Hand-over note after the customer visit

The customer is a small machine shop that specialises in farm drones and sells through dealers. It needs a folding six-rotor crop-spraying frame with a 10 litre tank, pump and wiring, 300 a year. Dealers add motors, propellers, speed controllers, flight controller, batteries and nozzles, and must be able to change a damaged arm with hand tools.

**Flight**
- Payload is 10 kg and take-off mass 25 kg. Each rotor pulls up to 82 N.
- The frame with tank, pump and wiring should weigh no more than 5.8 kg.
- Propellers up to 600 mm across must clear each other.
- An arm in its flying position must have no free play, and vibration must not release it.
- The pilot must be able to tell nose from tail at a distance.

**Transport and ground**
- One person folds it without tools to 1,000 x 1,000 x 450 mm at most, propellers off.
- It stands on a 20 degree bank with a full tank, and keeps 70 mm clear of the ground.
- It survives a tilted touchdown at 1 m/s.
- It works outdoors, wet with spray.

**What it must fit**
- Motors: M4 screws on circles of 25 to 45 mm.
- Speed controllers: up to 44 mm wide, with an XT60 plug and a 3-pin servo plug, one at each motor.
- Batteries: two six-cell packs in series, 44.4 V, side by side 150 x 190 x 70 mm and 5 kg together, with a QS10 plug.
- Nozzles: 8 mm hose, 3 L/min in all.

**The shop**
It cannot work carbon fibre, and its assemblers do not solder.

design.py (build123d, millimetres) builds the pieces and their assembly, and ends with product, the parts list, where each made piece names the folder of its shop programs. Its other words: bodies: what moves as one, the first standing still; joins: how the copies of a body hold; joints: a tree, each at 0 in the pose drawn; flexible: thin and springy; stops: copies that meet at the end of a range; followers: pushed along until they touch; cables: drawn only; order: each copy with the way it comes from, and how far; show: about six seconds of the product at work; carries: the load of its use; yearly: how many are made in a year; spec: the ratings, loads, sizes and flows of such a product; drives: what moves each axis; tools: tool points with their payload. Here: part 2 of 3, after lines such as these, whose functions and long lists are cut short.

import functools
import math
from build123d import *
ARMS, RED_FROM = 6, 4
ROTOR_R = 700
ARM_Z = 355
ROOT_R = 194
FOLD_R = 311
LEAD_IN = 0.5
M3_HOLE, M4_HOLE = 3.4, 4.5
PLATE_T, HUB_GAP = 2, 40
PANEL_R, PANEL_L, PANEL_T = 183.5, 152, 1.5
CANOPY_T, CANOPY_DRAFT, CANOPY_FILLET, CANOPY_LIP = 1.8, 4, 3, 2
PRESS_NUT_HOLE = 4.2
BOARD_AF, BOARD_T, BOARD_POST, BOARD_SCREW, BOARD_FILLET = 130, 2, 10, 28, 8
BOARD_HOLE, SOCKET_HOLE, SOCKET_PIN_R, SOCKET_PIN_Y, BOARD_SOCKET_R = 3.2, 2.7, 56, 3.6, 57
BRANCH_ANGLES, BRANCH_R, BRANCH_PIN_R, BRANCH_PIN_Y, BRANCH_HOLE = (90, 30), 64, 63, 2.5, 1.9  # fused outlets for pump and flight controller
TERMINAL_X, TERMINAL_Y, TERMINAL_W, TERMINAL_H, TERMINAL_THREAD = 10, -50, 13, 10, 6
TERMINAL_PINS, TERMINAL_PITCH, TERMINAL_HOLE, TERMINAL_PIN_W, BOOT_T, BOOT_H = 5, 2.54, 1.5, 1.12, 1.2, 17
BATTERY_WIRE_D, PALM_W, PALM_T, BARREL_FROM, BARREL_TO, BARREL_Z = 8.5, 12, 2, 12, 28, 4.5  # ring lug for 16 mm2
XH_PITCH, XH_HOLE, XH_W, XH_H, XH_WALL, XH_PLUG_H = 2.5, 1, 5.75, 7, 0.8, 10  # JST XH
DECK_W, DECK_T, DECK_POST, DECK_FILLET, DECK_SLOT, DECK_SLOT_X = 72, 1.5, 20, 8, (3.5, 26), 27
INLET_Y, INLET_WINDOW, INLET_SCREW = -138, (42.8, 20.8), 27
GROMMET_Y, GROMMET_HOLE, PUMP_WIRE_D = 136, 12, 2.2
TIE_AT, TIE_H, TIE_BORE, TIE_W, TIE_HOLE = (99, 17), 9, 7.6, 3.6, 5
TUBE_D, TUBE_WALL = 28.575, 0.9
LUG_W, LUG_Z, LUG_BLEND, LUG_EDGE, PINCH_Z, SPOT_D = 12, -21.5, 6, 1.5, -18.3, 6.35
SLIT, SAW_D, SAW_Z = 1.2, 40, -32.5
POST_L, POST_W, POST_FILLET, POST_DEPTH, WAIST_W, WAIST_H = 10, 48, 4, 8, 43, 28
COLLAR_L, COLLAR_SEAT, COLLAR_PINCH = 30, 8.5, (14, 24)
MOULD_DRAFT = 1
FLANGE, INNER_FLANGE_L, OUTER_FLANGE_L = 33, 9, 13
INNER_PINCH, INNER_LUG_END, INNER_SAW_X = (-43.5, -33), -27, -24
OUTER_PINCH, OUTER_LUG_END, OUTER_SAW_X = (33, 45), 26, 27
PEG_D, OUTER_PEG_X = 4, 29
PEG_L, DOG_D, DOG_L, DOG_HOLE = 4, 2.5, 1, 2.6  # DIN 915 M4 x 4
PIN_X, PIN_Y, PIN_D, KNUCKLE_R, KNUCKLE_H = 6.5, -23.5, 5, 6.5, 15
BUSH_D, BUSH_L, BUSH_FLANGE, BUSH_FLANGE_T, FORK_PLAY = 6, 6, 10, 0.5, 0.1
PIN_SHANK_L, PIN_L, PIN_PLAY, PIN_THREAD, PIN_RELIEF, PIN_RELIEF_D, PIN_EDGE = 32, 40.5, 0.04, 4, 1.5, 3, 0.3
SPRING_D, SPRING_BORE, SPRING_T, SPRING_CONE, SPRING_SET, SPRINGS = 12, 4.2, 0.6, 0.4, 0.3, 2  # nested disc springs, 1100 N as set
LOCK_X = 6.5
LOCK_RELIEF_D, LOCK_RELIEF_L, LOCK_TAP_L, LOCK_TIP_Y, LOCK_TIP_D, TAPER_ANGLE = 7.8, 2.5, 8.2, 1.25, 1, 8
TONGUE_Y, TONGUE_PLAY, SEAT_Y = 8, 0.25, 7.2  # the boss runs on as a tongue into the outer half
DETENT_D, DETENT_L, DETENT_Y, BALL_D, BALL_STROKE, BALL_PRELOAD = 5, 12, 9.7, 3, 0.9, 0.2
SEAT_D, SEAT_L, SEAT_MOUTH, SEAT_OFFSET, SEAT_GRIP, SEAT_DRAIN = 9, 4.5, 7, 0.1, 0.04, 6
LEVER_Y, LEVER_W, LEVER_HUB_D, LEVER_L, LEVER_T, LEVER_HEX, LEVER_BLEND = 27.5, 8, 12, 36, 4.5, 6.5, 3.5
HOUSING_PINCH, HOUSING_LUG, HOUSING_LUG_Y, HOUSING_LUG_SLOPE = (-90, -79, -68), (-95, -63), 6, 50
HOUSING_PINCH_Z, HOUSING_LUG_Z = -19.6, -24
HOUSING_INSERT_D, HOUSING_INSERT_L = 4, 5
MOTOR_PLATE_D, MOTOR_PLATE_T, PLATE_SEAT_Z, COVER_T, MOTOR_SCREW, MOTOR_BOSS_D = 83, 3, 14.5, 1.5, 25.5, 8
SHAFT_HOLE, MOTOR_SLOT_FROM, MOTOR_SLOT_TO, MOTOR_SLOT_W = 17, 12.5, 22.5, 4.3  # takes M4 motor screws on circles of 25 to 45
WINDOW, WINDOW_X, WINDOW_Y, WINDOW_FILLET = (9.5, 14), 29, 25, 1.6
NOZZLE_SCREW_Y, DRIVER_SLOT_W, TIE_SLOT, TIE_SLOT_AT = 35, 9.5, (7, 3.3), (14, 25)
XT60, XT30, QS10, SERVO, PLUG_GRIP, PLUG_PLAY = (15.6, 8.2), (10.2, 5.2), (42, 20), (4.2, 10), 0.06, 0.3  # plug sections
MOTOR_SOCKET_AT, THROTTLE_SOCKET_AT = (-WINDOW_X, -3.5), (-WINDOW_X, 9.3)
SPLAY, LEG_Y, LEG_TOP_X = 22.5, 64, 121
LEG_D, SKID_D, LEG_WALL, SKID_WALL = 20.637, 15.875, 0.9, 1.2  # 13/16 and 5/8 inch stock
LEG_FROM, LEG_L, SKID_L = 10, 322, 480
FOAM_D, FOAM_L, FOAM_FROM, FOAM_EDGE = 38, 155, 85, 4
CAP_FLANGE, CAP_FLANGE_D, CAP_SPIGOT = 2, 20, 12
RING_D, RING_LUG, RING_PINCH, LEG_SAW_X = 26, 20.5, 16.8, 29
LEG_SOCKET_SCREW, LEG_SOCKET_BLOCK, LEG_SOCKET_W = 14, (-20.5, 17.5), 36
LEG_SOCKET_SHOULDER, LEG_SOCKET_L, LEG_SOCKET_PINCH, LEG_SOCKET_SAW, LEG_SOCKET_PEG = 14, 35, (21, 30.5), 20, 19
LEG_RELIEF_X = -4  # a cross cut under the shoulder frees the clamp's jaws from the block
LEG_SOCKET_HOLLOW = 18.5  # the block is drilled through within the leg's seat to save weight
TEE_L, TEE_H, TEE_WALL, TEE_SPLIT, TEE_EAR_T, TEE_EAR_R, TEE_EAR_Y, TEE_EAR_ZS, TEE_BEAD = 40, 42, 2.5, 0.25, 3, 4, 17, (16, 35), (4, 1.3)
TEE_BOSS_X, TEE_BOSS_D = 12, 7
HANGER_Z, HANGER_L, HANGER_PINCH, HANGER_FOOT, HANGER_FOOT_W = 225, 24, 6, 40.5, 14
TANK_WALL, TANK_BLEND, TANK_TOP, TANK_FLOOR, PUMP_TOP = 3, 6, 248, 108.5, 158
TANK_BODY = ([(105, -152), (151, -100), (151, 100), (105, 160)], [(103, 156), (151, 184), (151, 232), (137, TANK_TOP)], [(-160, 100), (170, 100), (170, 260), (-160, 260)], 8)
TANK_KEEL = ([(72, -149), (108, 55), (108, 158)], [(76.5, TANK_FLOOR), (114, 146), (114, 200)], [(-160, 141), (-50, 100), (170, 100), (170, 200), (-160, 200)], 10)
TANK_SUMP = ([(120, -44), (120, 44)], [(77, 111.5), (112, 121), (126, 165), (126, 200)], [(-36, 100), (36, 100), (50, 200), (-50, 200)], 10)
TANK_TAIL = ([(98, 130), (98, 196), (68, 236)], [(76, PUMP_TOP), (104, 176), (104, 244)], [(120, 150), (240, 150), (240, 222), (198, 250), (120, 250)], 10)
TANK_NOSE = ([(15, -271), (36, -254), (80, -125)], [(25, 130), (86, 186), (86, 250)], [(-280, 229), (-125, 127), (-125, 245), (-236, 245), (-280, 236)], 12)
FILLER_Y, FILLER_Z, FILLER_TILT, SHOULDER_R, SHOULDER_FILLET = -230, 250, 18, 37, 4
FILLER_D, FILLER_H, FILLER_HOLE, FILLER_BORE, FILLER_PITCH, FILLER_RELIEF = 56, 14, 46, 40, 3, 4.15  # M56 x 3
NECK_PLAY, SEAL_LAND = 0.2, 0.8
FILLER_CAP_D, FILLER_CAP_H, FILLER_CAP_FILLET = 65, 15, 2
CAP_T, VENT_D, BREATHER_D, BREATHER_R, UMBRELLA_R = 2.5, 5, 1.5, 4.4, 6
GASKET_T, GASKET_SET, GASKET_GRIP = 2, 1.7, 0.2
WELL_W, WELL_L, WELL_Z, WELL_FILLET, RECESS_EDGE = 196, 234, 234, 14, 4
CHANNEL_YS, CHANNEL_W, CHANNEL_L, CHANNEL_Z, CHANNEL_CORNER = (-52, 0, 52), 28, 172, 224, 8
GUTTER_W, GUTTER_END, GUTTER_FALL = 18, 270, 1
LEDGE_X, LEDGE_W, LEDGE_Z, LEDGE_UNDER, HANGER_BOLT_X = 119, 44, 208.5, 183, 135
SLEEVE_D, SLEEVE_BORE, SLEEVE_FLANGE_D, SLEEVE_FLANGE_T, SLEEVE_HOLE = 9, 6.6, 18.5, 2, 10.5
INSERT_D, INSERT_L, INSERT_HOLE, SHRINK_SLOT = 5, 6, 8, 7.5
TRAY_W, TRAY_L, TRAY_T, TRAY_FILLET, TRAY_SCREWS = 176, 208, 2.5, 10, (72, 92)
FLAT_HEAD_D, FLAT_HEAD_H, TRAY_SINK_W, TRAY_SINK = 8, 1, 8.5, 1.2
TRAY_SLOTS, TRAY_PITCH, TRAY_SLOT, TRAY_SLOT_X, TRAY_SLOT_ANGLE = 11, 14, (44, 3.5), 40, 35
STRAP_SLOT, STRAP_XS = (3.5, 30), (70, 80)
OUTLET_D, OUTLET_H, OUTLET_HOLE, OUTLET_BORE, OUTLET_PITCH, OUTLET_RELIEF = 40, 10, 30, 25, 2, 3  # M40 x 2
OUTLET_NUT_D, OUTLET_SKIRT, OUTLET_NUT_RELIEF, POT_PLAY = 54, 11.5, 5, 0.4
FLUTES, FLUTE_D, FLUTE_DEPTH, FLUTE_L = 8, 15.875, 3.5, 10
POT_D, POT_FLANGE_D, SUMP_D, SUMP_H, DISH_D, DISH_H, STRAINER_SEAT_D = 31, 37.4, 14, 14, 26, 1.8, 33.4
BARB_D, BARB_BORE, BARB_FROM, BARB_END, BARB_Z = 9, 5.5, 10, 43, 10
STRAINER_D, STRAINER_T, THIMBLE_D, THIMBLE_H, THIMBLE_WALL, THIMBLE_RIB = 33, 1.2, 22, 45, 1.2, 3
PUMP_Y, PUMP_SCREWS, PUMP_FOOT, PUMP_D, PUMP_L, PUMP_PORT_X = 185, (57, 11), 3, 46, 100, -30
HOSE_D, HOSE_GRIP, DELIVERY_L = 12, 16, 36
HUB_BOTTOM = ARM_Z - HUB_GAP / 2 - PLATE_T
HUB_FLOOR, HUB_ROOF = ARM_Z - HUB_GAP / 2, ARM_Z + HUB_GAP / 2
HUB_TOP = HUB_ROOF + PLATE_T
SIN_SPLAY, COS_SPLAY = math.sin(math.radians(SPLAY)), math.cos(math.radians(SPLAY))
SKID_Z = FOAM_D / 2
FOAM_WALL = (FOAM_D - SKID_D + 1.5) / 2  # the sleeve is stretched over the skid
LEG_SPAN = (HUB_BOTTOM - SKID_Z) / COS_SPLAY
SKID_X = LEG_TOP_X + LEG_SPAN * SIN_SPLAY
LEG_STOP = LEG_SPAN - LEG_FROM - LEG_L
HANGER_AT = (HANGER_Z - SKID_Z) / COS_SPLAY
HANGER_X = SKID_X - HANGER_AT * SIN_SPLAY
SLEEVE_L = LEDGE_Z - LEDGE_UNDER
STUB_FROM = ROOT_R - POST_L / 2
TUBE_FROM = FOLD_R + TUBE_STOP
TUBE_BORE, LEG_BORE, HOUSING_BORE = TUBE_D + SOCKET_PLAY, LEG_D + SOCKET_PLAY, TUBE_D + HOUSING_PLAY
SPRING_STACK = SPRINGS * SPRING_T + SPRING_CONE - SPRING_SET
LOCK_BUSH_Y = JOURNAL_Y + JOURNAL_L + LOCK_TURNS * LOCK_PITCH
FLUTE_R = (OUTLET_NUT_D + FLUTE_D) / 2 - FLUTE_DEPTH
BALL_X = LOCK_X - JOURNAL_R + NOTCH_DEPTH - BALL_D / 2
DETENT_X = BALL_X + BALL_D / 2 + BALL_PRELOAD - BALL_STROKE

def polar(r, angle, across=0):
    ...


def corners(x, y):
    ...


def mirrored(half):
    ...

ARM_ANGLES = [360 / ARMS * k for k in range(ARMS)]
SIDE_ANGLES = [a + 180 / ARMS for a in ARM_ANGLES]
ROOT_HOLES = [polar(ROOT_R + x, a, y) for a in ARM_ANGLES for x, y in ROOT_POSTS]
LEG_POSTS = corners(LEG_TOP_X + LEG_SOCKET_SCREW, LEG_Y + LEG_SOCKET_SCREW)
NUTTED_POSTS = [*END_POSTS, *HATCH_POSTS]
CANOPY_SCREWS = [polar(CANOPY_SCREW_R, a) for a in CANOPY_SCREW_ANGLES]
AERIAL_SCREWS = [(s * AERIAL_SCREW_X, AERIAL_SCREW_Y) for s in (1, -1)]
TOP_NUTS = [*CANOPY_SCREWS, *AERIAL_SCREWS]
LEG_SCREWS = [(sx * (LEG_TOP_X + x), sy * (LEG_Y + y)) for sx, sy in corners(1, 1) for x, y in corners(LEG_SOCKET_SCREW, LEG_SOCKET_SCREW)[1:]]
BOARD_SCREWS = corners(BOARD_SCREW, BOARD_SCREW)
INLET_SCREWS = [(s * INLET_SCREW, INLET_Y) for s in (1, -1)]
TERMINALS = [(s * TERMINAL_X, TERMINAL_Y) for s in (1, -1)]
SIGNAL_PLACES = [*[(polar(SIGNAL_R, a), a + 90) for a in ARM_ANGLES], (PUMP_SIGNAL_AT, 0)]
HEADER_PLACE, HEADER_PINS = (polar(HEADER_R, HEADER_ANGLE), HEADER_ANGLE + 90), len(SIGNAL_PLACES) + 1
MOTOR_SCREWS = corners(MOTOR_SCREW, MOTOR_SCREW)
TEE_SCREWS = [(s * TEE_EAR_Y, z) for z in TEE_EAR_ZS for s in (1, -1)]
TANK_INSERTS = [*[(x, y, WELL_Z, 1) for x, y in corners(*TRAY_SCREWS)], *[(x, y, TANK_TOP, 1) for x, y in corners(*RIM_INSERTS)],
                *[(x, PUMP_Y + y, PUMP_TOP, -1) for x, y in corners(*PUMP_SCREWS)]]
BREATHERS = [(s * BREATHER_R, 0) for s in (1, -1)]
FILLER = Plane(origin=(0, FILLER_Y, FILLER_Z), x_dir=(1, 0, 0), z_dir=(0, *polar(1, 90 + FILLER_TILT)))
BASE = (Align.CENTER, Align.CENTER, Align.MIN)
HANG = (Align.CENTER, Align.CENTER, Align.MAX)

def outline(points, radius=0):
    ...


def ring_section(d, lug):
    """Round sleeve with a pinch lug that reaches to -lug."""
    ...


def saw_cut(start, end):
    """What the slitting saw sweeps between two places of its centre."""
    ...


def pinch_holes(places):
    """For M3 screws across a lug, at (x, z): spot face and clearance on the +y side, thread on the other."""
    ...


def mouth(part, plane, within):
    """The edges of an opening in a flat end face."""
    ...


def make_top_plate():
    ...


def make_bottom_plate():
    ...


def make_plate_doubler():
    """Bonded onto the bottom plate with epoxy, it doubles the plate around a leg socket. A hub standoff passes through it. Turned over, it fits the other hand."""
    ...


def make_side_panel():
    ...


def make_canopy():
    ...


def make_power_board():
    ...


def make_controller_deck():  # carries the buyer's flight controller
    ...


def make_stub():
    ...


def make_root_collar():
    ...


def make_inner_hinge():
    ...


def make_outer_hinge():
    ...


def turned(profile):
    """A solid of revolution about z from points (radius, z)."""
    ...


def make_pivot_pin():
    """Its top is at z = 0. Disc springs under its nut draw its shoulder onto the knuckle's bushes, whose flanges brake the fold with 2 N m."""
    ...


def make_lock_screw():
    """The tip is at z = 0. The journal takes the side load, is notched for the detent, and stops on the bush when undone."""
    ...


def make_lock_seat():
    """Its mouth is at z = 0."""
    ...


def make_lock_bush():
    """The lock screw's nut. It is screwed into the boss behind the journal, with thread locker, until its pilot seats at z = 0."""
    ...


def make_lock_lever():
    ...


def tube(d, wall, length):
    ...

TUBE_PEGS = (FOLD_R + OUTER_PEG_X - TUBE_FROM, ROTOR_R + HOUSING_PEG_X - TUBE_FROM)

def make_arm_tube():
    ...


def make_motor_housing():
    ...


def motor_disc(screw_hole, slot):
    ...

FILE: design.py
def make_motor_plate():
    with BuildPart() as plate:
        with BuildSketch():
            add(motor_disc(M3_HOLE, MOTOR_SLOT_W))
            Circle(SHAFT_HOLE / 2, mode=Mode.SUBTRACT)
            with Locations((WINDOW_X, 0), (-WINDOW_X, 0)):
                RectangleRounded(*WINDOW, WINDOW_FILLET, mode=Mode.SUBTRACT)
        extrude(amount=MOTOR_PLATE_T)
        with Locations(*[(x, y, MOTOR_PLATE_T) for x, y in MOTOR_SCREWS]):
            CounterSinkHole(M3_HOLE / 2, 3.36, MOTOR_PLATE_T, 90)  # ISO 10642 M3
    return plate.part


def socket_windows():
    with BuildSketch() as sketch:
        for at, (w, h) in ((MOTOR_SOCKET_AT, XT60), (THROTTLE_SOCKET_AT, SERVO)):
            with Locations(at):
                RectangleRounded(h + PLUG_PLAY, w + PLUG_PLAY, WINDOW_FILLET)
    return sketch.sketch


def make_motor_cover():
    """The motor's screws, washers and key go in through its slots. The buyer's speed controller, up to 44 wide, is then tied under it
    in the rotor's wash, next to its two sockets; two holes take a nozzle bracket astride it."""
    with BuildPart() as cover:
        with BuildSketch():
            add(motor_disc(PRESS_NUT_HOLE, DRIVER_SLOT_W))
            add(socket_windows(), mode=Mode.SUBTRACT)
            with Locations(*corners(*TIE_SLOT_AT)):
                SlotOverall(*TIE_SLOT, mode=Mode.SUBTRACT)
            with Locations((0, NOZZLE_SCREW_Y), (0, -NOZZLE_SCREW_Y)):
                Circle(M3_HOLE / 2, mode=Mode.SUBTRACT)
        extrude(amount=COVER_T)
    return cover.part


LEG_PEGS = (LEG_SPAN - LEG_SOCKET_PEG - LEG_FROM, HANGER_AT - LEG_FROM)


def make_leg():
    """Two holes in line clock it in its socket and place its tank hanger."""
    with BuildPart() as leg:
        add(tube(LEG_D, LEG_WALL, LEG_L))
        with Locations(*[Location((0, 0, z), (-90, 0, 0)) for z in LEG_PEGS]):
            Cylinder(DOG_HOLE / 2, LEG_D, align=BASE, mode=Mode.SUBTRACT)
    return leg.part


SKID_BOLTS = (SKID_L / 2 - LEG_Y, SKID_L / 2 + LEG_Y)


def make_skid():
    with BuildPart() as skid:
        add(tube(SKID_D, SKID_WALL, SKID_L))
        with Locations(*[(0, 0, z) for z in SKID_BOLTS]):
            Cylinder(M3_HOLE / 2, 2 * SKID_D, rotation=(0, 90, 0), mode=Mode.SUBTRACT)
    return skid.part


def make_skid_sleeve():
    with BuildPart() as sleeve:
        add(tube(FOAM_D, FOAM_WALL, FOAM_L))
        fillet(sleeve.edges().filter_by(GeomType.CIRCLE).group_by(SortBy.RADIUS)[-1], FOAM_EDGE)
    return sleeve.part


def make_skid_plug():
    r = SKID_D / 2 - SKID_WALL + 0.3
    return turned([(0, CAP_FLANGE), (CAP_FLANGE_D / 2 - 1, CAP_FLANGE), (CAP_FLANGE_D / 2, 1), (CAP_FLANGE_D / 2, 0), (r, 0), (r, 2 - CAP_SPIGOT), (r - 0.8, -CAP_SPIGOT), (r - 2, -CAP_SPIGOT), (r - 2.3, 0), (0, 0)])


LEVEL = Plane(origin=(0, 0, 0), x_dir=(COS_SPLAY, 0, -SIN_SPLAY), z_dir=(SIN_SPLAY, 0, COS_SPLAY))  # a level plane, seen from a leg


def make_leg_socket():
    """The origin is where the leg's axis meets the bottom plate."""
    back, front = LEG_SOCKET_BLOCK
    with BuildPart() as socket:
        with BuildSketch(Plane.XY.offset(-LEG_SOCKET_SHOULDER)):
            with Locations(((back + front) / 2, 0)):
                RectangleRounded(front - back, LEG_SOCKET_W, 4)
        extrude(amount=2 * LEG_SOCKET_SHOULDER)
        split(bisect_by=LEVEL, keep=Keep.BOTTOM)
        with BuildSketch(Plane.XY.offset(-LEG_SOCKET_L)):
            add(ring_section(RING_D, RING_LUG), rotation=-90)
        extrude(amount=LEG_SOCKET_L - LEG_SOCKET_SHOULDER)
        with Locations((0, 0, -LEG_STOP)):
            Cylinder(LEG_BORE / 2, LEG_SOCKET_L, align=HANG, mode=Mode.SUBTRACT)
        Cylinder(LEG_SOCKET_HOLLOW / 2, 2 * LEG_SOCKET_SHOULDER, mode=Mode.SUBTRACT)
        chamfer(mouth(socket.part, Plane.XY.offset(-LEG_SOCKET_L), (0, 0, 0)), LEAD_IN)
        with Locations(LEVEL), Locations(*corners(LEG_SOCKET_SCREW, LEG_SOCKET_SCREW)):
            Cylinder(1.5, POST_DEPTH - 1, align=HANG, mode=Mode.SUBTRACT)
        with Locations(Location((0, 0, -LEG_SOCKET_PEG), (-90, 0, 0))):
            Cylinder(PEG_D / 2, RING_D, align=BASE, mode=Mode.SUBTRACT)
        add(pinch_holes([(-RING_PINCH, -z) for z in LEG_SOCKET_PINCH]), mode=Mode.SUBTRACT)
        extrude(Plane.XZ * saw_cut((-LEG_SAW_X, -LEG_SOCKET_L), (-LEG_SAW_X, -LEG_SOCKET_SAW)), amount=SLIT / 2, both=True, mode=Mode.SUBTRACT)
        with Locations((LEG_RELIEF_X, 0, -LEG_SOCKET_SHOULDER)):
            Box(RING_LUG, LEG_SOCKET_W, SLIT, align=(Align.MAX, Align.CENTER, Align.MAX), mode=Mode.SUBTRACT)
    return socket.part


HANGER_SEAT = Plane(LEVEL.from_local_coords((HANGER_BOLT_X - HANGER_X, 0, LEDGE_Z - HANGER_Z)), LEVEL.x_dir, LEVEL.z_dir)


def hanger_plan():
    with BuildSketch() as sketch:
        add(ring_section(RING_D, RING_LUG), rotation=90)
        with Locations((-HANGER_FOOT / 2, 0)):
            SlotOverall(HANGER_FOOT, HANGER_FOOT_W)
        fillet([v for v in sketch.vertices() if -RING_D / 2 < v.X < 0 and abs(abs(v.Y) - HANGER_FOOT_W / 2) < 0.01], LUG_BLEND)
    return sketch.sketch


def make_tank_hanger():
    with BuildPart() as hanger:
        extrude(hanger_plan(), amount=HANGER_L / 2, both=True)
        Cylinder(LEG_BORE / 2, HANGER_L, mode=Mode.SUBTRACT)
        chamfer([e for z in (1, -1) for e in mouth(hanger.part, Plane.XY.offset(z * HANGER_L / 2), (0, 0, 0))], LEAD_IN)
        split(bisect_by=HANGER_SEAT)
        with Locations(HANGER_SEAT):
            Cylinder(3, HANGER_L, align=BASE, mode=Mode.SUBTRACT)
        with Locations(Rotation(-90, 0, 0)):
            Cylinder(PEG_D / 2, RING_D, align=BASE, mode=Mode.SUBTRACT)
        add(pinch_holes([(RING_PINCH, z) for z in (HANGER_PINCH, -HANGER_PINCH)]), mode=Mode.SUBTRACT)
        Box(RING_D, SLIT, HANGER_L, align=(Align.MIN, Align.CENTER, Align.CENTER), mode=Mode.SUBTRACT)
    return hanger.part


@functools.cache
def tee_skin():
    """The outside of half a tee; it lies on the +x side of the plane of leg and skid."""
    skid, leg, (bead, proud), lean = SKID_D / 2 + TEE_WALL, LEG_D / 2 + TEE_WALL, TEE_BEAD, 0.25
    with BuildPart() as tee:
        end = TEE_L / 2
        barrel = [(0, end), (skid + proud, end - lean), (skid + proud, end - bead), (skid, end - bead - proud)]
        add(turned([*barrel, *[(r, -z) for r, z in reversed(barrel)]]), rotation=(90, 0, 0))
        add(turned([(0, 0), (skid - 1, 0), (leg, LEG_FROM - 1), (leg, TEE_H - lean), (0, TEE_H)]))
        with BuildSketch(Plane.YZ.offset(TEE_BOSS_X)):
            Circle(TEE_BOSS_D / 2)
        extrude(amount=-TEE_BOSS_X / 2, taper=-3 * MOULD_DRAFT)
        split(bisect_by=Plane.YZ.offset(TEE_SPLIT))
        with BuildSketch(Plane.YZ.offset(TEE_SPLIT)):
            with Locations(*[(0, z) for z in TEE_EAR_ZS]):
                SlotCenterToCenter(2 * TEE_EAR_Y, 2 * TEE_EAR_R)
            with Locations((0, TEE_EAR_ZS[0] / 2)):
                Rectangle(2 * TEE_EAR_Y + 1, TEE_EAR_ZS[0])
        extrude(amount=TEE_EAR_T)
    return tee.part


def tee_seats():
    with BuildPart() as seats:
        Cylinder(SKID_D / 2, 2 * TEE_L, rotation=(90, 0, 0))
        add(turned([(0, 0), (SKID_D / 2 - 1.5, 0), (LEG_D / 2 - LEG_WALL, LEG_FROM - 0.02), (LEG_D / 2, LEG_FROM), (LEG_D / 2, 2 * TEE_H), (0, 2 * TEE_H)]))
    return seats.part


def tee_holes():
    with BuildPart() as holes:
        with Locations(Plane.YZ):
            Cylinder(M3_HOLE / 2, TEE_BOSS_X, align=BASE)
            with Locations(*TEE_SCREWS):
                Cylinder(M3_HOLE / 2, TEE_SPLIT + TEE_EAR_T, align=BASE)
    return holes.part


def make_tee_half():
    with BuildPart() as tee:
        add(tee_skin())
        add(tee_seats(), mode=Mode.SUBTRACT)
        add(tee_holes(), mode=Mode.SUBTRACT)
    return tee.part


# ---- Tank
def rounded_body(plan, front, side, radius, inset):
    """What three views have in common, with every edge rounded, inset from its outside."""
    with BuildPart() as body:
        for plane, view, mode in ((Plane.XY, plan, Mode.ADD), (Plane.XZ, front, Mode.INTERSECT), (Plane.YZ, side, Mode.INTERSECT)):
            with BuildSketch(plane):
                add(view)
                offset(amount=-radius, kind=Kind.INTERSECTION)
            extrude(amount=400, both=True, mode=mode)
        offset(amount=radius - inset)
    return body.part


def faceted(rows, inset):
    plan, front, side, radius = rows
    return rounded_body(outline(mirrored(plan)), outline(mirrored(front)), outline(side), radius, inset)


def filler_shoulder(inset):
    with BuildPart() as shoulder:
        with Locations((0, FILLER_Y, FILLER_Z)):
            Cylinder(SHOULDER_R - inset, 40)
        split(bisect_by=FILLER.offset(-inset), keep=Keep.BOTTOM)
        split(bisect_by=FILLER.offset(-20))
        fillet(shoulder.faces().sort_by(Axis.Z)[-1].edges(), SHOULDER_FILLET - inset)
    return shoulder.part


def hollow(at, size, corner, floor, grow):
    """A rounded recess in the tank, grown by the wall where it shapes the inside."""
    with BuildPart() as recess:
        with BuildSketch(Plane.XY.offset(at[2] - math.copysign(grow, size[2]))):
            with Locations(at[:2]):
                RectangleRounded(size[0] + 2 * grow, size[1] + 2 * grow, corner + grow)
        extrude(amount=size[2])
        fillet(recess.edges().group_by(Axis.Z)[0 if size[2] > 0 else -1], floor + grow)
    return recess.part


def gutters(grow):
    """Three strap channels across the battery well, and the gutter that drains them and the well over the tail."""
    with BuildPart() as recess:
        with BuildSketch(Plane((0, 0, CHANNEL_Z), (1, 0, 0), (0, *polar(1, 90 - GUTTER_FALL))).offset(-grow)) as plan:
            with Locations(*[(0, y) for y in CHANNEL_YS]):
                Rectangle(CHANNEL_L, CHANNEL_W)
            with Locations((0, CHANNEL_YS[0])):
                Rectangle(GUTTER_W, GUTTER_END - CHANNEL_YS[0], align=(Align.CENTER, Align.MIN))
            fillet(plan.vertices(), CHANNEL_CORNER)
            if grow:
                offset(amount=grow)
        extrude(amount=40)
        fillet(recess.faces().sort_by(Axis.Z)[0].edges(), RECESS_EDGE + grow)
    return recess.part


@functools.cache
def tank_skin(inset=0):
    with BuildPart() as tank:
        # Grown, joined and shrunk again, the bodies blend into each other.
        for rows in (TANK_BODY, TANK_KEEL, TANK_SUMP, TANK_TAIL, TANK_NOSE):
            add(faceted(rows, -TANK_BLEND))
        offset(amount=-TANK_BLEND - inset)
        add(filler_shoulder(inset))
        add(hollow((0, 0, WELL_Z), (WELL_W, WELL_L, 40), WELL_FILLET, 4, inset), mode=Mode.SUBTRACT)
        fillet(tank.edges(Select.NEW), TANK_BLEND - inset)
        add(gutters(inset), mode=Mode.SUBTRACT)
        fillet(tank.edges(Select.NEW), RECESS_EDGE - inset)
        with Locations(*corners(LEDGE_X + 30, LEG_Y)):
            add(hollow((0, 0, LEDGE_Z), (60, LEDGE_W, 60), 8, 3, inset), mode=Mode.SUBTRACT)
        fillet(tank.edges(Select.NEW), RECESS_EDGE - inset)
        with Locations(*corners(LEDGE_X + 30, LEG_Y)):
            add(hollow((0, 0, LEDGE_UNDER), (54, LEDGE_W - 16, -24), 8, 2, inset), mode=Mode.SUBTRACT)
        with Locations(*[(x, y, LEDGE_Z) for x, y in corners(HANGER_BOLT_X, LEG_Y)]):
            Cylinder(SLEEVE_HOLE / 2 + inset, 80, mode=Mode.SUBTRACT)
        r, floor = INSERT_D / 2 + inset, -INSERT_HOLE - inset
        with Locations(*[Location((x, y, z), (90 - 90 * up, 0, 0)) for x, y, z, up in TANK_INSERTS]):
            add(turned([(0, floor), (r - 0.6 * inset, floor), *([(r, floor + 0.6 * inset)] if inset else []), (r, 0), (0, 0)]), mode=Mode.SUBTRACT)
    return tank.part


def make_tank():
    with BuildPart() as tank:
        add(tank_skin())
        add(tank_skin(TANK_WALL), mode=Mode.SUBTRACT)
        with Locations(FILLER):
            Cylinder(FILLER_HOLE / 2, 3 * TANK_WALL, mode=Mode.SUBTRACT)
        with Locations((0, 0, TANK_FLOOR)):
            Cylinder(OUTLET_HOLE / 2, 3 * TANK_WALL, mode=Mode.SUBTRACT)
    return tank.part


def neck_root(d, pitch):
    return d - 1.4 * pitch


def neck_mouth(d, pitch):
    return d - 2 * pitch - 2 * SEAL_LAND


def neck(d, height, hole, bore, pitch, relief):
    """A threaded neck that is spin-welded into a hole of the tank at z = 0. Its lip is narrow, so that a hand can squeeze the gasket."""
    r, root, spigot, inside, mouth_r = d / 2, neck_root(d, pitch) / 2, (hole - NECK_PLAY) / 2, bore / 2, neck_mouth(d, pitch) / 2
    return turned([(inside, -TANK_WALL), (spigot, -TANK_WALL), (spigot, 0), (root, 0), (root, relief), (r, relief), (r, height - pitch / 2), (r - pitch, height),
                   (mouth_r, height), (inside, height - mouth_r + inside)])


FILLER_NECK = (FILLER_D, FILLER_H, FILLER_HOLE, FILLER_BORE, FILLER_PITCH, FILLER_RELIEF)
OUTLET_NECK = (OUTLET_D, OUTLET_H, OUTLET_HOLE, OUTLET_BORE, OUTLET_PITCH, OUTLET_RELIEF)


def make_filler_neck():
    return neck(*FILLER_NECK)


def make_outlet_neck():
    return neck(*OUTLET_NECK)


def make_filler_cap():
    """The face that presses the gasket is at z = 0."""
    r, bore, rim = FILLER_CAP_D / 2, FILLER_D / 2, CAP_T - FILLER_CAP_H
    with BuildPart() as cap:
        add(turned([(VENT_D / 2, 0), (bore, 0), (bore, rim + LEAD_IN), (bore + LEAD_IN, rim), (r, rim), (r, CAP_T), (VENT_D / 2, CAP_T)]))
        fillet(cap.edges().group_by(Axis.Z)[-1].sort_by(SortBy.RADIUS)[-1], FILLER_CAP_FILLET)
        with Locations(*BREATHERS):
            Cylinder(BREATHER_D / 2, CAP_T, align=BASE, mode=Mode.SUBTRACT)
    return cap.part


def ring(d, bore, thickness):
    return tube(d, (d - bore) / 2, thickness)


def make_filler_gasket():
    return ring(FILLER_D + GASKET_GRIP, FILLER_BORE, GASKET_T)


def make_outlet_gasket():
    return ring(OUTLET_D - POT_PLAY, OUTLET_BORE, GASKET_T)


def make_outlet_pot():
    """Swivels until its nut is tight. Its flange presses the gasket at z = 0; under that lie the strainer's seat, a dish and the sump."""
    flange, seat, dish, sump, r, foot = POT_FLANGE_D / 2, STRAINER_SEAT_D / 2, DISH_D / 2, SUMP_D / 2, POT_D / 2, -SUMP_H - CAP_T
    socket = (BARB_D + NECK_PLAY) / 2
    with BuildPart() as pot:
        add(turned([(0, -SUMP_H), (sump, -SUMP_H), (sump, -DISH_H), (dish, -DISH_H), (dish, -STRAINER_T), (seat, -STRAINER_T), (seat, 0),
                    (flange, 0), (flange, -CAP_T), (r, -CAP_T), (r, foot + LEAD_IN), (r - LEAD_IN, foot), (0, foot)]))
        with Locations(Location((0, 0, -BARB_Z), (-90, 0, 0))):
            Cylinder(BARB_BORE / 2, POT_D, align=BASE, mode=Mode.SUBTRACT)
            with Locations((0, 0, BARB_FROM)):
                add(turned([(0, -0.6 * socket), (socket, 0), (socket, POT_D), (0, POT_D)]), mode=Mode.SUBTRACT)
    return pot.part


def make_outlet_nut():
    """Fluted for wet fingers. The shoulder that carries the pot's flange is at z = 0."""
    r, bore, lip = OUTLET_NUT_D / 2, OUTLET_D / 2, (POT_D + POT_PLAY) / 2
    with BuildPart() as nut:
        add(turned([(lip, -CAP_T), (lip, 0), (bore, 0), (bore, OUTLET_SKIRT - LEAD_IN), (bore + LEAD_IN, OUTLET_SKIRT), (r, OUTLET_SKIRT), (r, -CAP_T)]))
        with BuildSketch(Plane.XY.offset(-CAP_T)):
            with PolarLocations(FLUTE_R, FLUTES):
                Circle(FLUTE_D / 2)
        extrude(amount=FLUTE_L, mode=Mode.SUBTRACT)
    return nut.part


def make_tank_sleeve():  # keeps the bolt from crushing the tank
    r, bore, top = SLEEVE_D / 2, SLEEVE_BORE / 2, SLEEVE_L
    return turned([(bore, -SLEEVE_FLANGE_T), (SLEEVE_FLANGE_D / 2, -SLEEVE_FLANGE_T), (SLEEVE_FLANGE_D / 2, 0), (r, 0), (r, top - PIN_EDGE), (r - PIN_EDGE, top), (bore, top)])


def shrink_slots(screws, width=M4_HOLE):
    """Slots for four M4 screws that point to their middle, because the tank's shrinkage scatters."""
    with BuildSketch() as sketch:
        for x, y in corners(*screws):
            with Locations((x, y)):
                SlotCenterToCenter(SHRINK_SLOT - M4_HOLE, width, rotation=math.degrees(math.atan2(y, x)))
    return sketch.sketch


TRAY_ROWS = [(k - (TRAY_SLOTS - 1) / 2) * TRAY_PITCH for k in range(TRAY_SLOTS)]


def make_battery_tray():
    with BuildPart() as tray:
        with BuildSketch():
            RectangleRounded(TRAY_W, TRAY_L, TRAY_FILLET)
            add(shrink_slots(TRAY_SCREWS), mode=Mode.SUBTRACT)
            for s in (1, -1):
                with Locations(*[(s * TRAY_SLOT_X, y) for y in TRAY_ROWS]):
                    SlotOverall(*TRAY_SLOT, rotation=s * TRAY_SLOT_ANGLE, mode=Mode.SUBTRACT)
                with Locations(*[(s * x, y) for x in STRAP_XS for y in CHANNEL_YS]):
                    SlotOverall(STRAP_SLOT[1], STRAP_SLOT[0], rotation=90, mode=Mode.SUBTRACT)
        extrude(amount=TRAY_T)
        # The screw heads lie below the face that carries the soft packs.
        extrude(Plane.XY.offset(TRAY_T) * shrink_slots(TRAY_SCREWS, TRAY_SINK_W), amount=TRAY_SINK, dir=(0, 0, -1), mode=Mode.SUBTRACT)
    return tray.part


# ---- Bought parts
def screw(profile, d, length, key):
    top = max(z for r, z in profile)
    with BuildPart() as part:
        add(turned([(0, -length), (0.38 * d, -length), (d / 2, 0.12 * d - length), *profile, (0, top)]))
        with BuildSketch(Plane.XY.offset(top)):
            RegularPolygon(key / 2, 6, major_radius=False)
        extrude(amount=-0.35 * d, mode=Mode.SUBTRACT)
    return part.part


def make_cap_screw(d, length):  # ISO 4762
    r = {3: 2.75, 6: 5}[d]
    return screw([(d / 2, 0), (r, 0), (r, 0.9 * d), (0.9 * r, d)], d, length, d * 5 / 6)


def make_button_screw(d, length):  # ISO 7380
    r, h = 0.95 * d, 0.55 * d
    return screw([(d / 2, 0), (r, 0), (r, 0.15 * h), (0.9 * r, 0.4 * h), (0.7 * r, 0.75 * h), (0.45 * r, h)], d, length, {3: 2, 4: 2.5, 6: 4}[d])


def make_flanged_screw(length):  # ISO 7380-2 M3
    return screw([(1.5, 0), (3.45, 0), (3.45, 0.6), (2.6, 0.7), (2.1, 1.25), (1.35, 1.65)], 3, length, 2)


def make_flat_screw(length):  # M4
    return screw([(2, 0), (FLAT_HEAD_D / 2, 0), (FLAT_HEAD_D / 2, FLAT_HEAD_H)], 4, length, 2)


def make_countersunk_screw(length):  # ISO 10642 M3
    return screw([(1.5, -1.86), (3.36, 0)], 3, length, 2)


def make_lock_nut(d):  # ISO 10511
    af, hexagon, height = {3: (5.5, 2.4, 4), 4: (7, 3.2, 5)}[d]
    with BuildPart() as nut:
        with BuildSketch():
            RegularPolygon(af / 2, 6, major_radius=False)
        extrude(amount=hexagon)
        with Locations((0, 0, hexagon)):
            Cone(0.47 * af, 0.4 * af, height - hexagon, align=BASE)
        Cylinder(d / 2, height, align=BASE, mode=Mode.SUBTRACT)
    return nut.part


def make_press_nut():
    """Its knurled shank broaches its way into the laminate."""
    shank = PRESS_NUT_HOLE / 2 + 0.04
    return turned([(1.5, -1.5), (2.8, -1.5), (2.8, 0), (shank, 0), (shank, 1.5), (1.5, 1.5)])


def make_peg():  # DIN 915
    """The shoulder behind its dog point, which seats on the tube, is at z = 0."""
    r, dog, top = PEG_D / 2, DOG_D / 2, PEG_L - DOG_L
    with BuildPart() as part:
        add(turned([(0, -DOG_L), (dog, -DOG_L), (dog, 0), (r - LEAD_IN, 0), (r, LEAD_IN), (r, top), (0, top)]))
        with BuildSketch(Plane.XY.offset(top)):
            RegularPolygon(r / 2, 6, major_radius=False)
        extrude(amount=-top / 2, mode=Mode.SUBTRACT)
    return part.part


def make_detent():
    """The body of a ball plunger, with its mouth at z = 0."""
    r, bore = DETENT_D / 2, BALL_D / 2 + 0.02
    with BuildPart() as part:
        add(turned([(0, BALL_D), (bore, BALL_D), (bore, 0), (r - 0.6, 0), (r, 0.6), (r, DETENT_L), (0, DETENT_L)]))
        with BuildSketch(Plane.XY.offset(DETENT_L)):
            RegularPolygon(r / 2, 6, major_radius=False)
        extrude(amount=-2, mode=Mode.SUBTRACT)
    return part.part


def make_detent_ball():
    with BuildPart() as ball:
        Sphere(BALL_D / 2)
    return ball.part


def make_disc_spring():
    """In its free shape; its rim is at z = 0."""
    r, bore = SPRING_D / 2, SPRING_BORE / 2
    return turned([(bore, SPRING_CONE), (r, 0), (r, SPRING_T), (bore, SPRING_CONE + SPRING_T)])


def make_strainer():
    """A thimble that stands up into the tank, clear of the sediment."""
    r, bore = THIMBLE_D / 2, THIMBLE_D / 2 - THIMBLE_WALL
    with BuildPart() as strainer:
        add(turned([(0, THIMBLE_H - THIMBLE_WALL), (bore, THIMBLE_H - THIMBLE_WALL), (bore, 0), (STRAINER_D / 2, 0), (STRAINER_D / 2, STRAINER_T), (r, STRAINER_T), (r, THIMBLE_H), (0, THIMBLE_H)]))
        with BuildSketch(Plane.XY.offset(THIMBLE_RIB)):
            with GridLocations(r + THIMBLE_RIB, r + THIMBLE_RIB, 2, 2):
                Rectangle(r, r)
        extrude(amount=THIMBLE_H - 2 * THIMBLE_RIB, mode=Mode.SUBTRACT)
    return strainer.part


def make_standoff(length, stud):
    with BuildPart() as post:
        with BuildSketch():
            RegularPolygon(2.75, 6, major_radius=False)
        extrude(amount=length)
        with Locations((0, 0, length)):
            Cylinder(1.5, 10, align=HANG, mode=Mode.SUBTRACT)
        if stud:
            Cylinder(1.5, stud, align=HANG)
    return post.part


def make_bush():
    r, outside = PIN_D / 2 + 0.01, BUSH_D / 2 + 0.025  # it is sold oversize for an H7 seat
    return turned([(r, BUSH_FLANGE_T - BUSH_L), (outside, BUSH_FLANGE_T - BUSH_L), (outside, 0), (BUSH_FLANGE / 2, 0), (BUSH_FLANGE / 2, BUSH_FLANGE_T), (r, BUSH_FLANGE_T)])


def make_insert(d, length):
    bore = (d - 1) / 2
    return turned([(bore, -length), (d / 2, -length), (d / 2, 0), (bore, 0)])


def make_lead_tie():
    """A cable tie on a ribbed foot that is pushed into the plate."""
    foot = TIE_HOLE / 2 + 0.04
    with BuildPart() as tie:
        add(turned([(0, -2 * PLATE_T), (foot - 1, -2 * PLATE_T), (foot, -PLATE_T), (foot, 0), (4.5, 0), (4.5, 1), (TIE_W / 2 - 0.1, 2), (TIE_W / 2 - 0.1, TIE_H), (0, TIE_H)]))
        with Locations(Location((0, 0, TIE_H), (90, 0, 0))):
            Cylinder(TIE_BORE / 2 + 1, TIE_W)
            Cylinder(TIE_BORE / 2, TIE_W, mode=Mode.SUBTRACT)
    return tie.part


def make_grommet():
    """Split, so that it closes on the pump's flat lead and takes its pull."""
    r = GROMMET_HOLE / 2
    with BuildPart() as grommet:
        add(turned([(4, -1.5), (r + 1, -1.5), (r + 1, 0), (r, 0), (r, PLATE_T), (r + 2, PLATE_T), (r + 2, PLATE_T + 3), (0, PLATE_T + 3), (0, PLATE_T), (4, PLATE_T)]))
        with BuildSketch(Plane.XY.offset(PLATE_T)):
            SlotOverall(3 * PUMP_WIRE_D, PUMP_WIRE_D)
        extrude(amount=3, mode=Mode.SUBTRACT)
    return grommet.part


def keyed_nose(section):
    w, h = section[0] / 2 - 1.1, section[1] / 2 - 1.1
    return outline([(w, -h), (w, h), (0.6 * h - w, h), (-w, 0.4 * h), (-w, -0.4 * h), (0.6 * h - w, -h)])


def make_socket(section):
    """Female XT connector along x: 8 of body, then its keyed nose."""
    with BuildPart() as socket:
        with BuildSketch(Plane.YZ):
            RectangleRounded(*section, 1.5)
        extrude(amount=8)
        extrude(Plane.YZ.offset(8) * keyed_nose(section), amount=7, dir=(1, 0, 0))
        with Locations(*[Location((15, s * 0.23 * section[0], 0), (0, 90, 0)) for s in (1, -1)]):
            Cylinder(0.22 * section[1], 6, align=HANG, mode=Mode.SUBTRACT)
    return socket.part

def make_plug(section):
    """Male XT connector."""
    with BuildPart() as plug:
        with BuildSketch(Plane.YZ.offset(8.2)):
            RectangleRounded(*section, 1.5)
        extrude(amount=15.8)
        extrude(Plane.YZ.offset(8) * keyed_nose(section), amount=7.2, dir=(1, 0, 0), mode=Mode.SUBTRACT)
        with Locations(*[Location((15.2, s * 0.23 * section[0], 0), (0, 90, 0)) for s in (1, -1)]):
            Cylinder(0.22 * section[1] + PLUG_GRIP / 2, 5.7, align=HANG)
    return plug.part


def socket_boot(section):
    """A socket's moulded back, which is shut in between motor plate and cover, and its body in the cover's window."""
    w, h = section
    with BuildPart() as boot:
        with BuildSketch():
            RectangleRounded(h, w, 1.5)
        extrude(amount=COVER_T)
        with BuildSketch(Plane.XY.offset(COVER_T)):
            RectangleRounded(h + 2 * BOOT_T, w + 2 * BOOT_T, 1.5)
        extrude(amount=PLATE_SEAT_Z - COVER_T)
    return boot.part


def make_motor_socket():  # it faces down, so that it sheds water
    with BuildPart() as socket:
        add(socket_boot(XT60))
        add(make_socket(XT60).moved(Location((0, 0, 8), (0, 90, 0))))
    return socket.part


def make_throttle_socket():
    w, h = SERVO
    with BuildPart() as socket:
        add(socket_boot(SERVO))
        Box(h - 2, w - 1.4, 9, align=BASE, mode=Mode.SUBTRACT)
        with Locations((0, 0, 9)), GridLocations(2.54, 0, 3, 1):
            Box(0.64, 0.64, 6, align=HANG)
    return socket.part


def xh_room(pins):
    """The keyed opening of a JST XH socket."""
    with BuildSketch(Plane.XY.offset(2)) as sketch:
        Rectangle((pins + 1) * XH_PITCH - 2 * XH_WALL, XH_W - 2 * XH_WALL)
        Rectangle(XH_PITCH, XH_W / 2, align=(Align.CENTER, Align.MIN))
    return sketch.sketch


def make_signal_socket(pins):
    with BuildPart() as socket:
        Box((pins + 1) * XH_PITCH, XH_W, XH_H, align=BASE)
        extrude(xh_room(pins), amount=XH_H, mode=Mode.SUBTRACT)
        with GridLocations(XH_PITCH, 0, pins, 1):
            Cylinder(0.4 + PLUG_GRIP / 2, XH_H - 1, align=BASE)
    return socket.part


def make_signal_plug():
    with BuildPart() as plug:
        extrude(xh_room(2), amount=XH_PLUG_H - 2)
        with Locations((0, 0, XH_PLUG_H)):
            Box(3 * XH_PITCH, XH_W - 2 * XH_WALL, 1, align=HANG)
        with GridLocations(XH_PITCH, 0, 2, 1):
            Cylinder(0.4, XH_H, align=BASE, mode=Mode.SUBTRACT)
    return plug.part


def make_terminal():
    """The corners of its square pins bite into the plating of the board's holes."""
    with BuildPart() as terminal:
        Box(TERMINAL_W, TERMINAL_W, TERMINAL_H, align=BASE)
        with GridLocations(TERMINAL_PITCH, TERMINAL_PITCH, TERMINAL_PINS, TERMINAL_PINS):
            Box(TERMINAL_PIN_W, TERMINAL_PIN_W, 3.5, align=HANG)
        with Locations((0, 0, TERMINAL_H)):
            Cylinder(TERMINAL_THREAD / 2, TERMINAL_H - 0.5, align=HANG, mode=Mode.SUBTRACT)
    return terminal.part


def make_ring_lug():
    """Its barrel points to -y."""
    with BuildPart() as lug:
        with BuildSketch():
            SlotCenterPoint((0, -BARREL_FROM / 2), (0, 0), PALM_W)
            Circle(TERMINAL_THREAD / 2 + 0.2, mode=Mode.SUBTRACT)
        extrude(amount=PALM_T)
        with Locations(Location((0, -BARREL_FROM, BARREL_Z), (90, 0, 0))):
            Cylinder(BATTERY_WIRE_D / 2, BARREL_TO - BARREL_FROM, align=BASE)
    return lug.part


def make_terminal_boot():
    with BuildPart() as boot:
        Box(TERMINAL_W + 2 * BOOT_T, TERMINAL_W + 2 * BOOT_T, BOOT_H, align=BASE)
        Box(TERMINAL_W - 0.2, TERMINAL_W - 0.2, BOOT_H - BOOT_T, align=BASE, mode=Mode.SUBTRACT)
        Box(PALM_W, TERMINAL_W, TERMINAL_H + PALM_T, align=(Align.CENTER, Align.MAX, Align.MIN), mode=Mode.SUBTRACT)
    return boot.part


def make_battery_inlet():
    """Panel-mounted QS10 plug; its flange lies under the plate."""
    with BuildPart() as inlet:
        with BuildSketch():
            SlotOverall(2 * INLET_SCREW + 9, QS10[1] + 4)
            with Locations((INLET_SCREW, 0), (-INLET_SCREW, 0)):
                Circle(1.6, mode=Mode.SUBTRACT)
        extrude(amount=-3)
        with BuildSketch(Plane.XY.offset(-16)):
            RectangleRounded(*QS10, 2)
        extrude(amount=26)
        extrude(Plane.XY.offset(-16) * keyed_nose(QS10), amount=16, dir=(0, 0, 1), mode=Mode.SUBTRACT)
        with Locations((TERMINAL_X, 0), (-TERMINAL_X, 0)):
            Cylinder(5, 13, align=HANG)
    return inlet.part


OUTLET_Z = TANK_FLOOR - OUTLET_H - GASKET_SET
HOSE_Z = OUTLET_Z - BARB_Z
HOSE_TURN = math.degrees(math.atan2(-PUMP_PORT_X, PUMP_Y))
HOSE_FROM, HOSE_TO = BARB_END - HOSE_GRIP, math.hypot(PUMP_PORT_X, PUMP_Y) - 10
PUMP_AXIS = -PUMP_FOOT - PUMP_D / 2


def barb(end):
    r = BARB_D / 2
    return turned([(0, 0), (r, 0), (r, end - 6), (r + 0.4, end - 5.5), (r - 0.5, end), (0, end)])


def make_pump():
    """Diaphragm pump hung by its foot: motor, head, a swivel inlet below and the outlet at its end."""
    with BuildPart() as pump:
        with BuildSketch():
            RectangleRounded(2 * PUMP_SCREWS[0] + 14, 2 * PUMP_SCREWS[1] + 12, 4)
            add(shrink_slots(PUMP_SCREWS), mode=Mode.SUBTRACT)
        extrude(amount=-PUMP_FOOT)
        with BuildSketch(Plane.YZ.offset(-PUMP_L / 2)):
            with Locations((0, PUMP_AXIS)):
                RectangleRounded(PUMP_D, PUMP_D, 9)
        extrude(amount=0.4 * PUMP_L)
        with Locations(Location((0, 0, PUMP_AXIS), (0, 90, 0))):
            Cylinder(PUMP_D / 2 - 2, PUMP_L)
        with Locations((PUMP_PORT_X, 0, HOSE_Z - PUMP_TOP - 6)):
            Cylinder(7, 40, align=BASE)
        with Locations(Location((PUMP_PORT_X, 0, HOSE_Z - PUMP_TOP), (0, 0, HOSE_TURN)) * Rotation(90, 0, 0), Location((8 - PUMP_L / 2, 0, PUMP_AXIS), (0, -90, 0))):
            add(barb(10 + HOSE_GRIP))
            Cylinder(BARB_BORE / 2, 10 + HOSE_GRIP, align=BASE, mode=Mode.SUBTRACT)
    return pump.part


def make_hose_tail():
    with BuildPart() as tail:
        add(barb(BARB_END - BARB_FROM))
        Cylinder(BARB_BORE / 2, BARB_END, align=BASE, mode=Mode.SUBTRACT)
    return tail.part


def make_vent_valve():
    """Buttons into the filler cap. Its duckbill lets air in; its umbrella lifts off the two breather holes to let air out."""
    waist, top = VENT_D / 2 + 0.2, CAP_T + 0.8
    return turned([(0, -8), (0.8, -8), (2, -3), (waist + 0.8, -0.6), (waist + 0.8, 0), (waist, 0), (waist, CAP_T), (UMBRELLA_R, CAP_T), (UMBRELLA_R, CAP_T + 0.3), (waist, top),
                   (1.25, top), (1.25, -3), (0, -7)])


def make_nozzle_tee():
    """Hose tail on one side; two push-in ports for the 8 mm hoses to the buyer's nozzles."""
    with BuildPart() as tee:
        add(barb(9 + HOSE_GRIP))
        Cylinder(7.5, 40, rotation=(90, 0, 0))
        Cylinder(4, 40, rotation=(90, 0, 0), mode=Mode.SUBTRACT)
        Cylinder(BARB_BORE / 2, 9 + HOSE_GRIP, align=BASE, mode=Mode.SUBTRACT)
    return tee.part


def make_hose(length):
    return tube(HOSE_D, (HOSE_D - BARB_D) / 2, length)


def make_hose_clip():
    with BuildPart() as clip:
        Cylinder(HOSE_D / 2 + 0.4, 6)
        with Locations((HOSE_D / 2 + 1, 0)):
            Box(3, 5, 6)
        Cylinder(HOSE_D / 2 - 0.2, 6, mode=Mode.SUBTRACT)
    return clip.part


# ---- Places
ARM = [Location((0, 0, ARM_Z), (0, 0, a)) for a in ARM_ANGLES]
ROOT = [arm * Pos(ROOT_R, 0, 0) for arm in ARM]
FOLD = [arm * Pos(FOLD_R, 0, 0) for arm in ARM]
MOUNT = [arm * Pos(ROTOR_R, 0, 0) for arm in ARM]
LEG = [Rot(0, 0, turn) * Location((SKID_X, s * LEG_Y, SKID_Z), (0, -SPLAY, 0)) for turn in (0, 180) for s in (-1, 1)]
SKID = [Rot(0, 0, turn) * Location((SKID_X, 0, SKID_Z), (0, -SPLAY, 0)) for turn in (0, 180)]
FLIP, TO_Y, FROM_Y = Rot(180, 0, 0), Rot(-90, 0, 0), Rot(90, 0, 0)
BOARD_Z = HUB_FLOOR + BOARD_POST
BOARD_TOP = BOARD_Z + BOARD_T
ARM_SOCKET = [Rot(0, 0, a) * Pos(BOARD_SOCKET_R, 0, BOARD_TOP + XT60[1] / 2) for a in ARM_ANGLES]
PUMP_SOCKET, CONTROLLER_SOCKET = (Rot(0, 0, a) * Pos(BRANCH_R, 0, BOARD_TOP + XT30[1] / 2) for a in BRANCH_ANGLES)
*SIGNAL_SOCKET, HEADER = (Location((*xy, BOARD_TOP), (0, 0, angle)) for xy, angle in (*SIGNAL_PLACES, HEADER_PLACE))
TERMINAL = [Pos(x, y, BOARD_TOP) for x, y in TERMINALS]
CAP = FILLER.offset(FILLER_H + GASKET_SET).location
OUTLET = Location((0, 0, OUTLET_Z), (0, 0, HOSE_TURN))
PUMP = Pos(0, PUMP_Y, PUMP_TOP)
DELIVERY = PUMP * Location((-2 - PUMP_L / 2, 0, PUMP_AXIS), (0, -90, 0))
NOZZLE_TEE = DELIVERY * Pos(0, 0, DELIVERY_L + 9) * FLIP
ARM_PINCH = [*[ROOT_R + x for x in COLLAR_PINCH], *[FOLD_R + x for x in (*INNER_PINCH, *OUTER_PINCH)]]

if __name__ == "__main__":
    collar, inner, outer, lever, housing = make_root_collar(), make_inner_hinge(), make_outer_hinge(), make_lock_lever(), make_motor_housing()
    panel, doubler, stub, arm_tube, pin, disc_spring = make_side_panel(), make_plate_doubler(), make_stub(), make_arm_tube(), make_pivot_pin(), make_disc_spring()
    lock, lock_seat, lock_bush, detent, ball = make_lock_screw(), make_lock_seat(), make_lock_bush(), make_detent(), make_detent_ball()
    motor_plate, motor_cover, bush, peg = make_motor_plate(), make_motor_cover(), make_bush(), make_peg()
    motor_socket, throttle_socket, signal_socket, signal_plug, lead_tie = make_motor_socket(), make_throttle_socket(), make_signal_socket(2), make_signal_plug(), make_lead_tie()
    terminal, ring_lug, terminal_boot, housing_insert = make_terminal(), make_ring_lug(), make_terminal_boot(), make_insert(HOUSING_INSERT_D, HOUSING_INSERT_L)
    leg, leg_socket, hanger, tee, skid, foam, skid_plug = make_leg(), make_leg_socket(), make_tank_hanger(), make_tee_half(), make_skid(), make_skid_sleeve(), make_skid_plug()
    sleeve, insert, hose_clip, socket, plug = make_tank_sleeve(), make_insert(INSERT_D, INSERT_L), make_hose_clip(), make_socket(XT60), make_plug(XT60)
    post, spacer, deck_post = make_standoff(HUB_GAP, 8), make_standoff(BOARD_POST, 0), make_standoff(DECK_POST, 6)
    m3x6, m3x8, m3x10, m4x6, m4x8, m6x10 = (make_button_screw(*size) for size in ((3, 6), (3, 8), (3, 10), (4, 6), (4, 8), (6, 10)))
    cap_m3x8, cap_m3x12, cap_m3x30, cap_m6x40 = (make_cap_screw(*size) for size in ((3, 8), (3, 12), (3, 30), (6, 40)))
    flanged_m3x12, flat_m4x6 = make_flanged_screw(2 * HOUSING_LUG_Y), make_flat_screw(INSERT_L)
    sunk_m3x20, nut_m3, nut_m4, press_nut = make_countersunk_screw(20), make_lock_nut(3), make_lock_nut(4), make_press_nut()

    assembly = Compound(children=[
        Location((0, 0, HUB_BOTTOM)) * make_bottom_plate(),  # Bottom plate-1
        *[Location((0, 0, HUB_FLOOR + PLATE_T / 2), turn) * doubler for turn in ((0, 0, 0), (180, 0, 0), (0, 180, 0), (0, 0, 180))],  # Plate doubler
        Location((0, 0, HUB_ROOF)) * make_top_plate(),  # Top plate-1
        *[Location((0, 0, ARM_Z), (0, 0, a + 90)) * Pos(0, PANEL_T - PANEL_R, 0) * FROM_Y * panel for a in SIDE_ANGLES],  # Side panel
        Location((0, 0, HUB_TOP)) * make_canopy(),  # Canopy-1
        *[Location((x, y, HUB_FLOOR)) * post for x, y in (*LEG_POSTS, *NUTTED_POSTS)],  # Hub standoff
        *[Location((x, y, HUB_BOTTOM)) * FLIP * nut_m3 for x, y in NUTTED_POSTS],  # Standoff nut
        *[Location((x, y, HUB_TOP)) * cap_m3x8 for x, y in (*ROOT_HOLES, *LEG_POSTS, *NUTTED_POSTS)],  # Top screw
        *[Location((x, y, HUB_BOTTOM)) * FLIP * m3x8 for x, y in ROOT_HOLES],  # Bottom screw
        *[Location((x, y, HUB_ROOF)) * press_nut for x, y in TOP_NUTS],  # Press nut
        *[Location((x, y, HUB_TOP + CANOPY_T)) * m3x8 for x, y in CANOPY_SCREWS],  # Canopy screw
        *[Location((x, y, HUB_TOP)) * m3x6 for x, y in AERIAL_SCREWS],  # Aerial screw

        *[Location((x, y, HUB_FLOOR)) * spacer for x, y in BOARD_SCREWS],  # Board spacer
        *[Location((x, y, HUB_BOTTOM)) * FLIP * m3x6 for x, y in BOARD_SCREWS],  # Spacer screw
        Location((0, 0, BOARD_Z)) * make_power_board(),  # Power board-1
        *[at * socket for at in ARM_SOCKET],  # Board socket
        *[at * plug for at in ARM_SOCKET],  # Arm plug
        PUMP_SOCKET * make_socket(XT30),  # Pump socket-1
        PUMP_SOCKET * make_plug(XT30),  # Pump plug-1
        CONTROLLER_SOCKET * make_socket(XT30),  # Controller socket-1
        HEADER * make_signal_socket(HEADER_PINS),  # Controller header-1
        *[at * signal_socket for at in SIGNAL_SOCKET],  # Signal socket
        *[at * signal_plug for at in SIGNAL_SOCKET],  # Signal plug
        *[at * terminal for at in TERMINAL],  # Board terminal
        *[at * Pos(0, 0, TERMINAL_H) * ring_lug for at in TERMINAL],  # Ring lug
        *[at * Pos(0, 0, TERMINAL_H + PALM_T) * m6x10 for at in TERMINAL],  # Terminal screw
        *[at * terminal_boot for at in TERMINAL],  # Terminal boot
        *[arm * Pos(*TIE_AT, -HUB_GAP / 2) * lead_tie for arm in ARM],  # Lead tie
        *[Location((x, y, BOARD_TOP)) * deck_post for x, y in BOARD_SCREWS],  # Deck standoff
        Location((0, 0, BOARD_TOP + DECK_POST)) * make_controller_deck(),  # Controller deck-1
        *[Location((x, y, BOARD_TOP + DECK_POST + DECK_T)) * m3x6 for x, y in BOARD_SCREWS],  # Deck screw
        Location((0, INLET_Y, HUB_BOTTOM)) * make_battery_inlet(),  # Battery inlet-1
        *[Location((x, y, HUB_BOTTOM - 3)) * FLIP * m3x10 for x, y in INLET_SCREWS],  # Inlet screw
        *[Location((x, y, HUB_FLOOR)) * nut_m3 for x, y in INLET_SCREWS],  # Inlet nut
        Location((0, GROMMET_Y, HUB_BOTTOM)) * make_grommet(),  # Grommet-1

        *[arm * Pos(STUB_FROM, 0, 0) * stub for arm in ARM],  # Stub
        *[at * collar for at in ROOT[:RED_FROM]],  # Black root collar
        *[at * collar for at in ROOT[RED_FROM:]],  # Red root collar
        *[at * inner for at in FOLD[:RED_FROM]],  # Black inner hinge
        *[at * inner for at in FOLD[RED_FROM:]],  # Red inner hinge
        *[at * outer for at in FOLD[:RED_FROM]],  # Black outer hinge
        *[at * outer for at in FOLD[RED_FROM:]],  # Red outer hinge
        *[at * Pos(PIN_X, PIN_Y, 0) * Rot(turn, 0, 0) * Pos(0, 0, KNUCKLE_H / 2) * bush for at in FOLD for turn in (0, 180)],  # Pivot bush
        *[at * Pos(PIN_X, PIN_Y, FLANGE / 2) * pin for at in FOLD],  # Pivot pin
        *[at * Pos(PIN_X, PIN_Y, -FLANGE / 2 - i * SPRING_T) * FLIP * disc_spring for at in FOLD for i in range(SPRINGS)],  # Disc spring
        *[at * Pos(PIN_X, PIN_Y, -FLANGE / 2 - SPRING_STACK) * FLIP * nut_m4 for at in FOLD],  # Pivot nut
        *[at * Pos(LOCK_X, LOCK_TIP_Y, 0) * TO_Y * lock for at in FOLD],  # Lock screw
        *[at * Pos(LOCK_X + SEAT_OFFSET, SEAT_Y, 0) * TO_Y * lock_seat for at in FOLD],  # Lock seat
        *[at * Pos(LOCK_X, LOCK_BUSH_Y, 0) * TO_Y * lock_bush for at in FOLD],  # Lock bush
        *[at * Pos(DETENT_X, DETENT_Y, 0) * Rot(0, -90, 0) * detent for at in FOLD],  # Detent
        *[at * Pos(BALL_X, DETENT_Y, 0) * ball for at in FOLD],  # Detent ball
        *[at * Pos(LOCK_X, LEVER_Y, 0) * TO_Y * lever for at in FOLD[:RED_FROM]],  # Black lock lever
        *[at * Pos(LOCK_X, LEVER_Y, 0) * TO_Y * lever for at in FOLD[RED_FROM:]],  # Red lock lever
        *[at * Pos(LOCK_X, LEVER_Y + LEVER_W, 0) * TO_Y * m4x6 for at in FOLD],  # Lever screw
        *[arm * Pos(x, LUG_W / 2, PINCH_Z) * TO_Y * cap_m3x12 for arm in ARM for x in ARM_PINCH],  # Arm pinch screw
        *[arm * Pos(TUBE_FROM, 0, 0) * arm_tube for arm in ARM],  # Arm tube
        *[arm * Pos(TUBE_FROM + x, 0, TUBE_D / 2) * peg for arm in ARM for x in TUBE_PEGS],  # Tube peg
        *[at * housing for at in MOUNT[:RED_FROM]],  # Black motor housing
        *[at * housing for at in MOUNT[RED_FROM:]],  # Red motor housing
        *[at * Pos(*MOTOR_SOCKET_AT) * motor_socket for at in MOUNT],  # Motor socket
        *[at * Pos(*THROTTLE_SOCKET_AT) * throttle_socket for at in MOUNT],  # Throttle socket
        *[at * Pos(0, 0, PLATE_SEAT_Z) * motor_plate for at in MOUNT],  # Motor plate
        *[at * motor_cover for at in MOUNT],  # Motor cover
        *[at * Pos(x, y, PLATE_SEAT_Z + MOTOR_PLATE_T) * sunk_m3x20 for at in MOUNT for x, y in MOTOR_SCREWS],  # Mount screw
        *[at * Pos(x, y, 0) * press_nut for at in MOUNT for x, y in MOTOR_SCREWS],  # Mount nut
        *[at * Pos(x, HOUSING_LUG_Y, HOUSING_PINCH_Z) * TO_Y * flanged_m3x12 for at in MOUNT for x in HOUSING_PINCH],  # Housing screw
        *[at * Pos(x, -HOUSING_LUG_Y, HOUSING_PINCH_Z) * FROM_Y * housing_insert for at in MOUNT for x in HOUSING_PINCH],  # Housing insert

        *[at * Pos(0, 0, LEG_SPAN) * leg_socket for at in LEG],  # Leg socket
        *[Location((x, y, HUB_FLOOR + PLATE_T)) * m3x10 for x, y in LEG_SCREWS],  # Socket screw
        *[at * Pos(0, 0, LEG_FROM) * leg for at in LEG],  # Leg
        *[at * Pos(0, 0, HANGER_AT) * hanger for at in LEG],  # Tank hanger
        *[at * Pos(0, LEG_D / 2, LEG_FROM + z) * TO_Y * peg for at in LEG for z in LEG_PEGS],  # Leg peg
        *[at * Pos(-RING_PINCH, LUG_W / 2, LEG_SPAN - z) * TO_Y * cap_m3x12 for at in LEG for z in LEG_SOCKET_PINCH],  # Leg pinch screw
        *[at * Pos(RING_PINCH, LUG_W / 2, HANGER_AT + s * HANGER_PINCH) * TO_Y * cap_m3x12 for at in LEG for s in (1, -1)],  # Hanger pinch screw
        *[at * Rot(0, 0, turn) * tee for at in LEG for turn in (180, 0)],  # Tee half
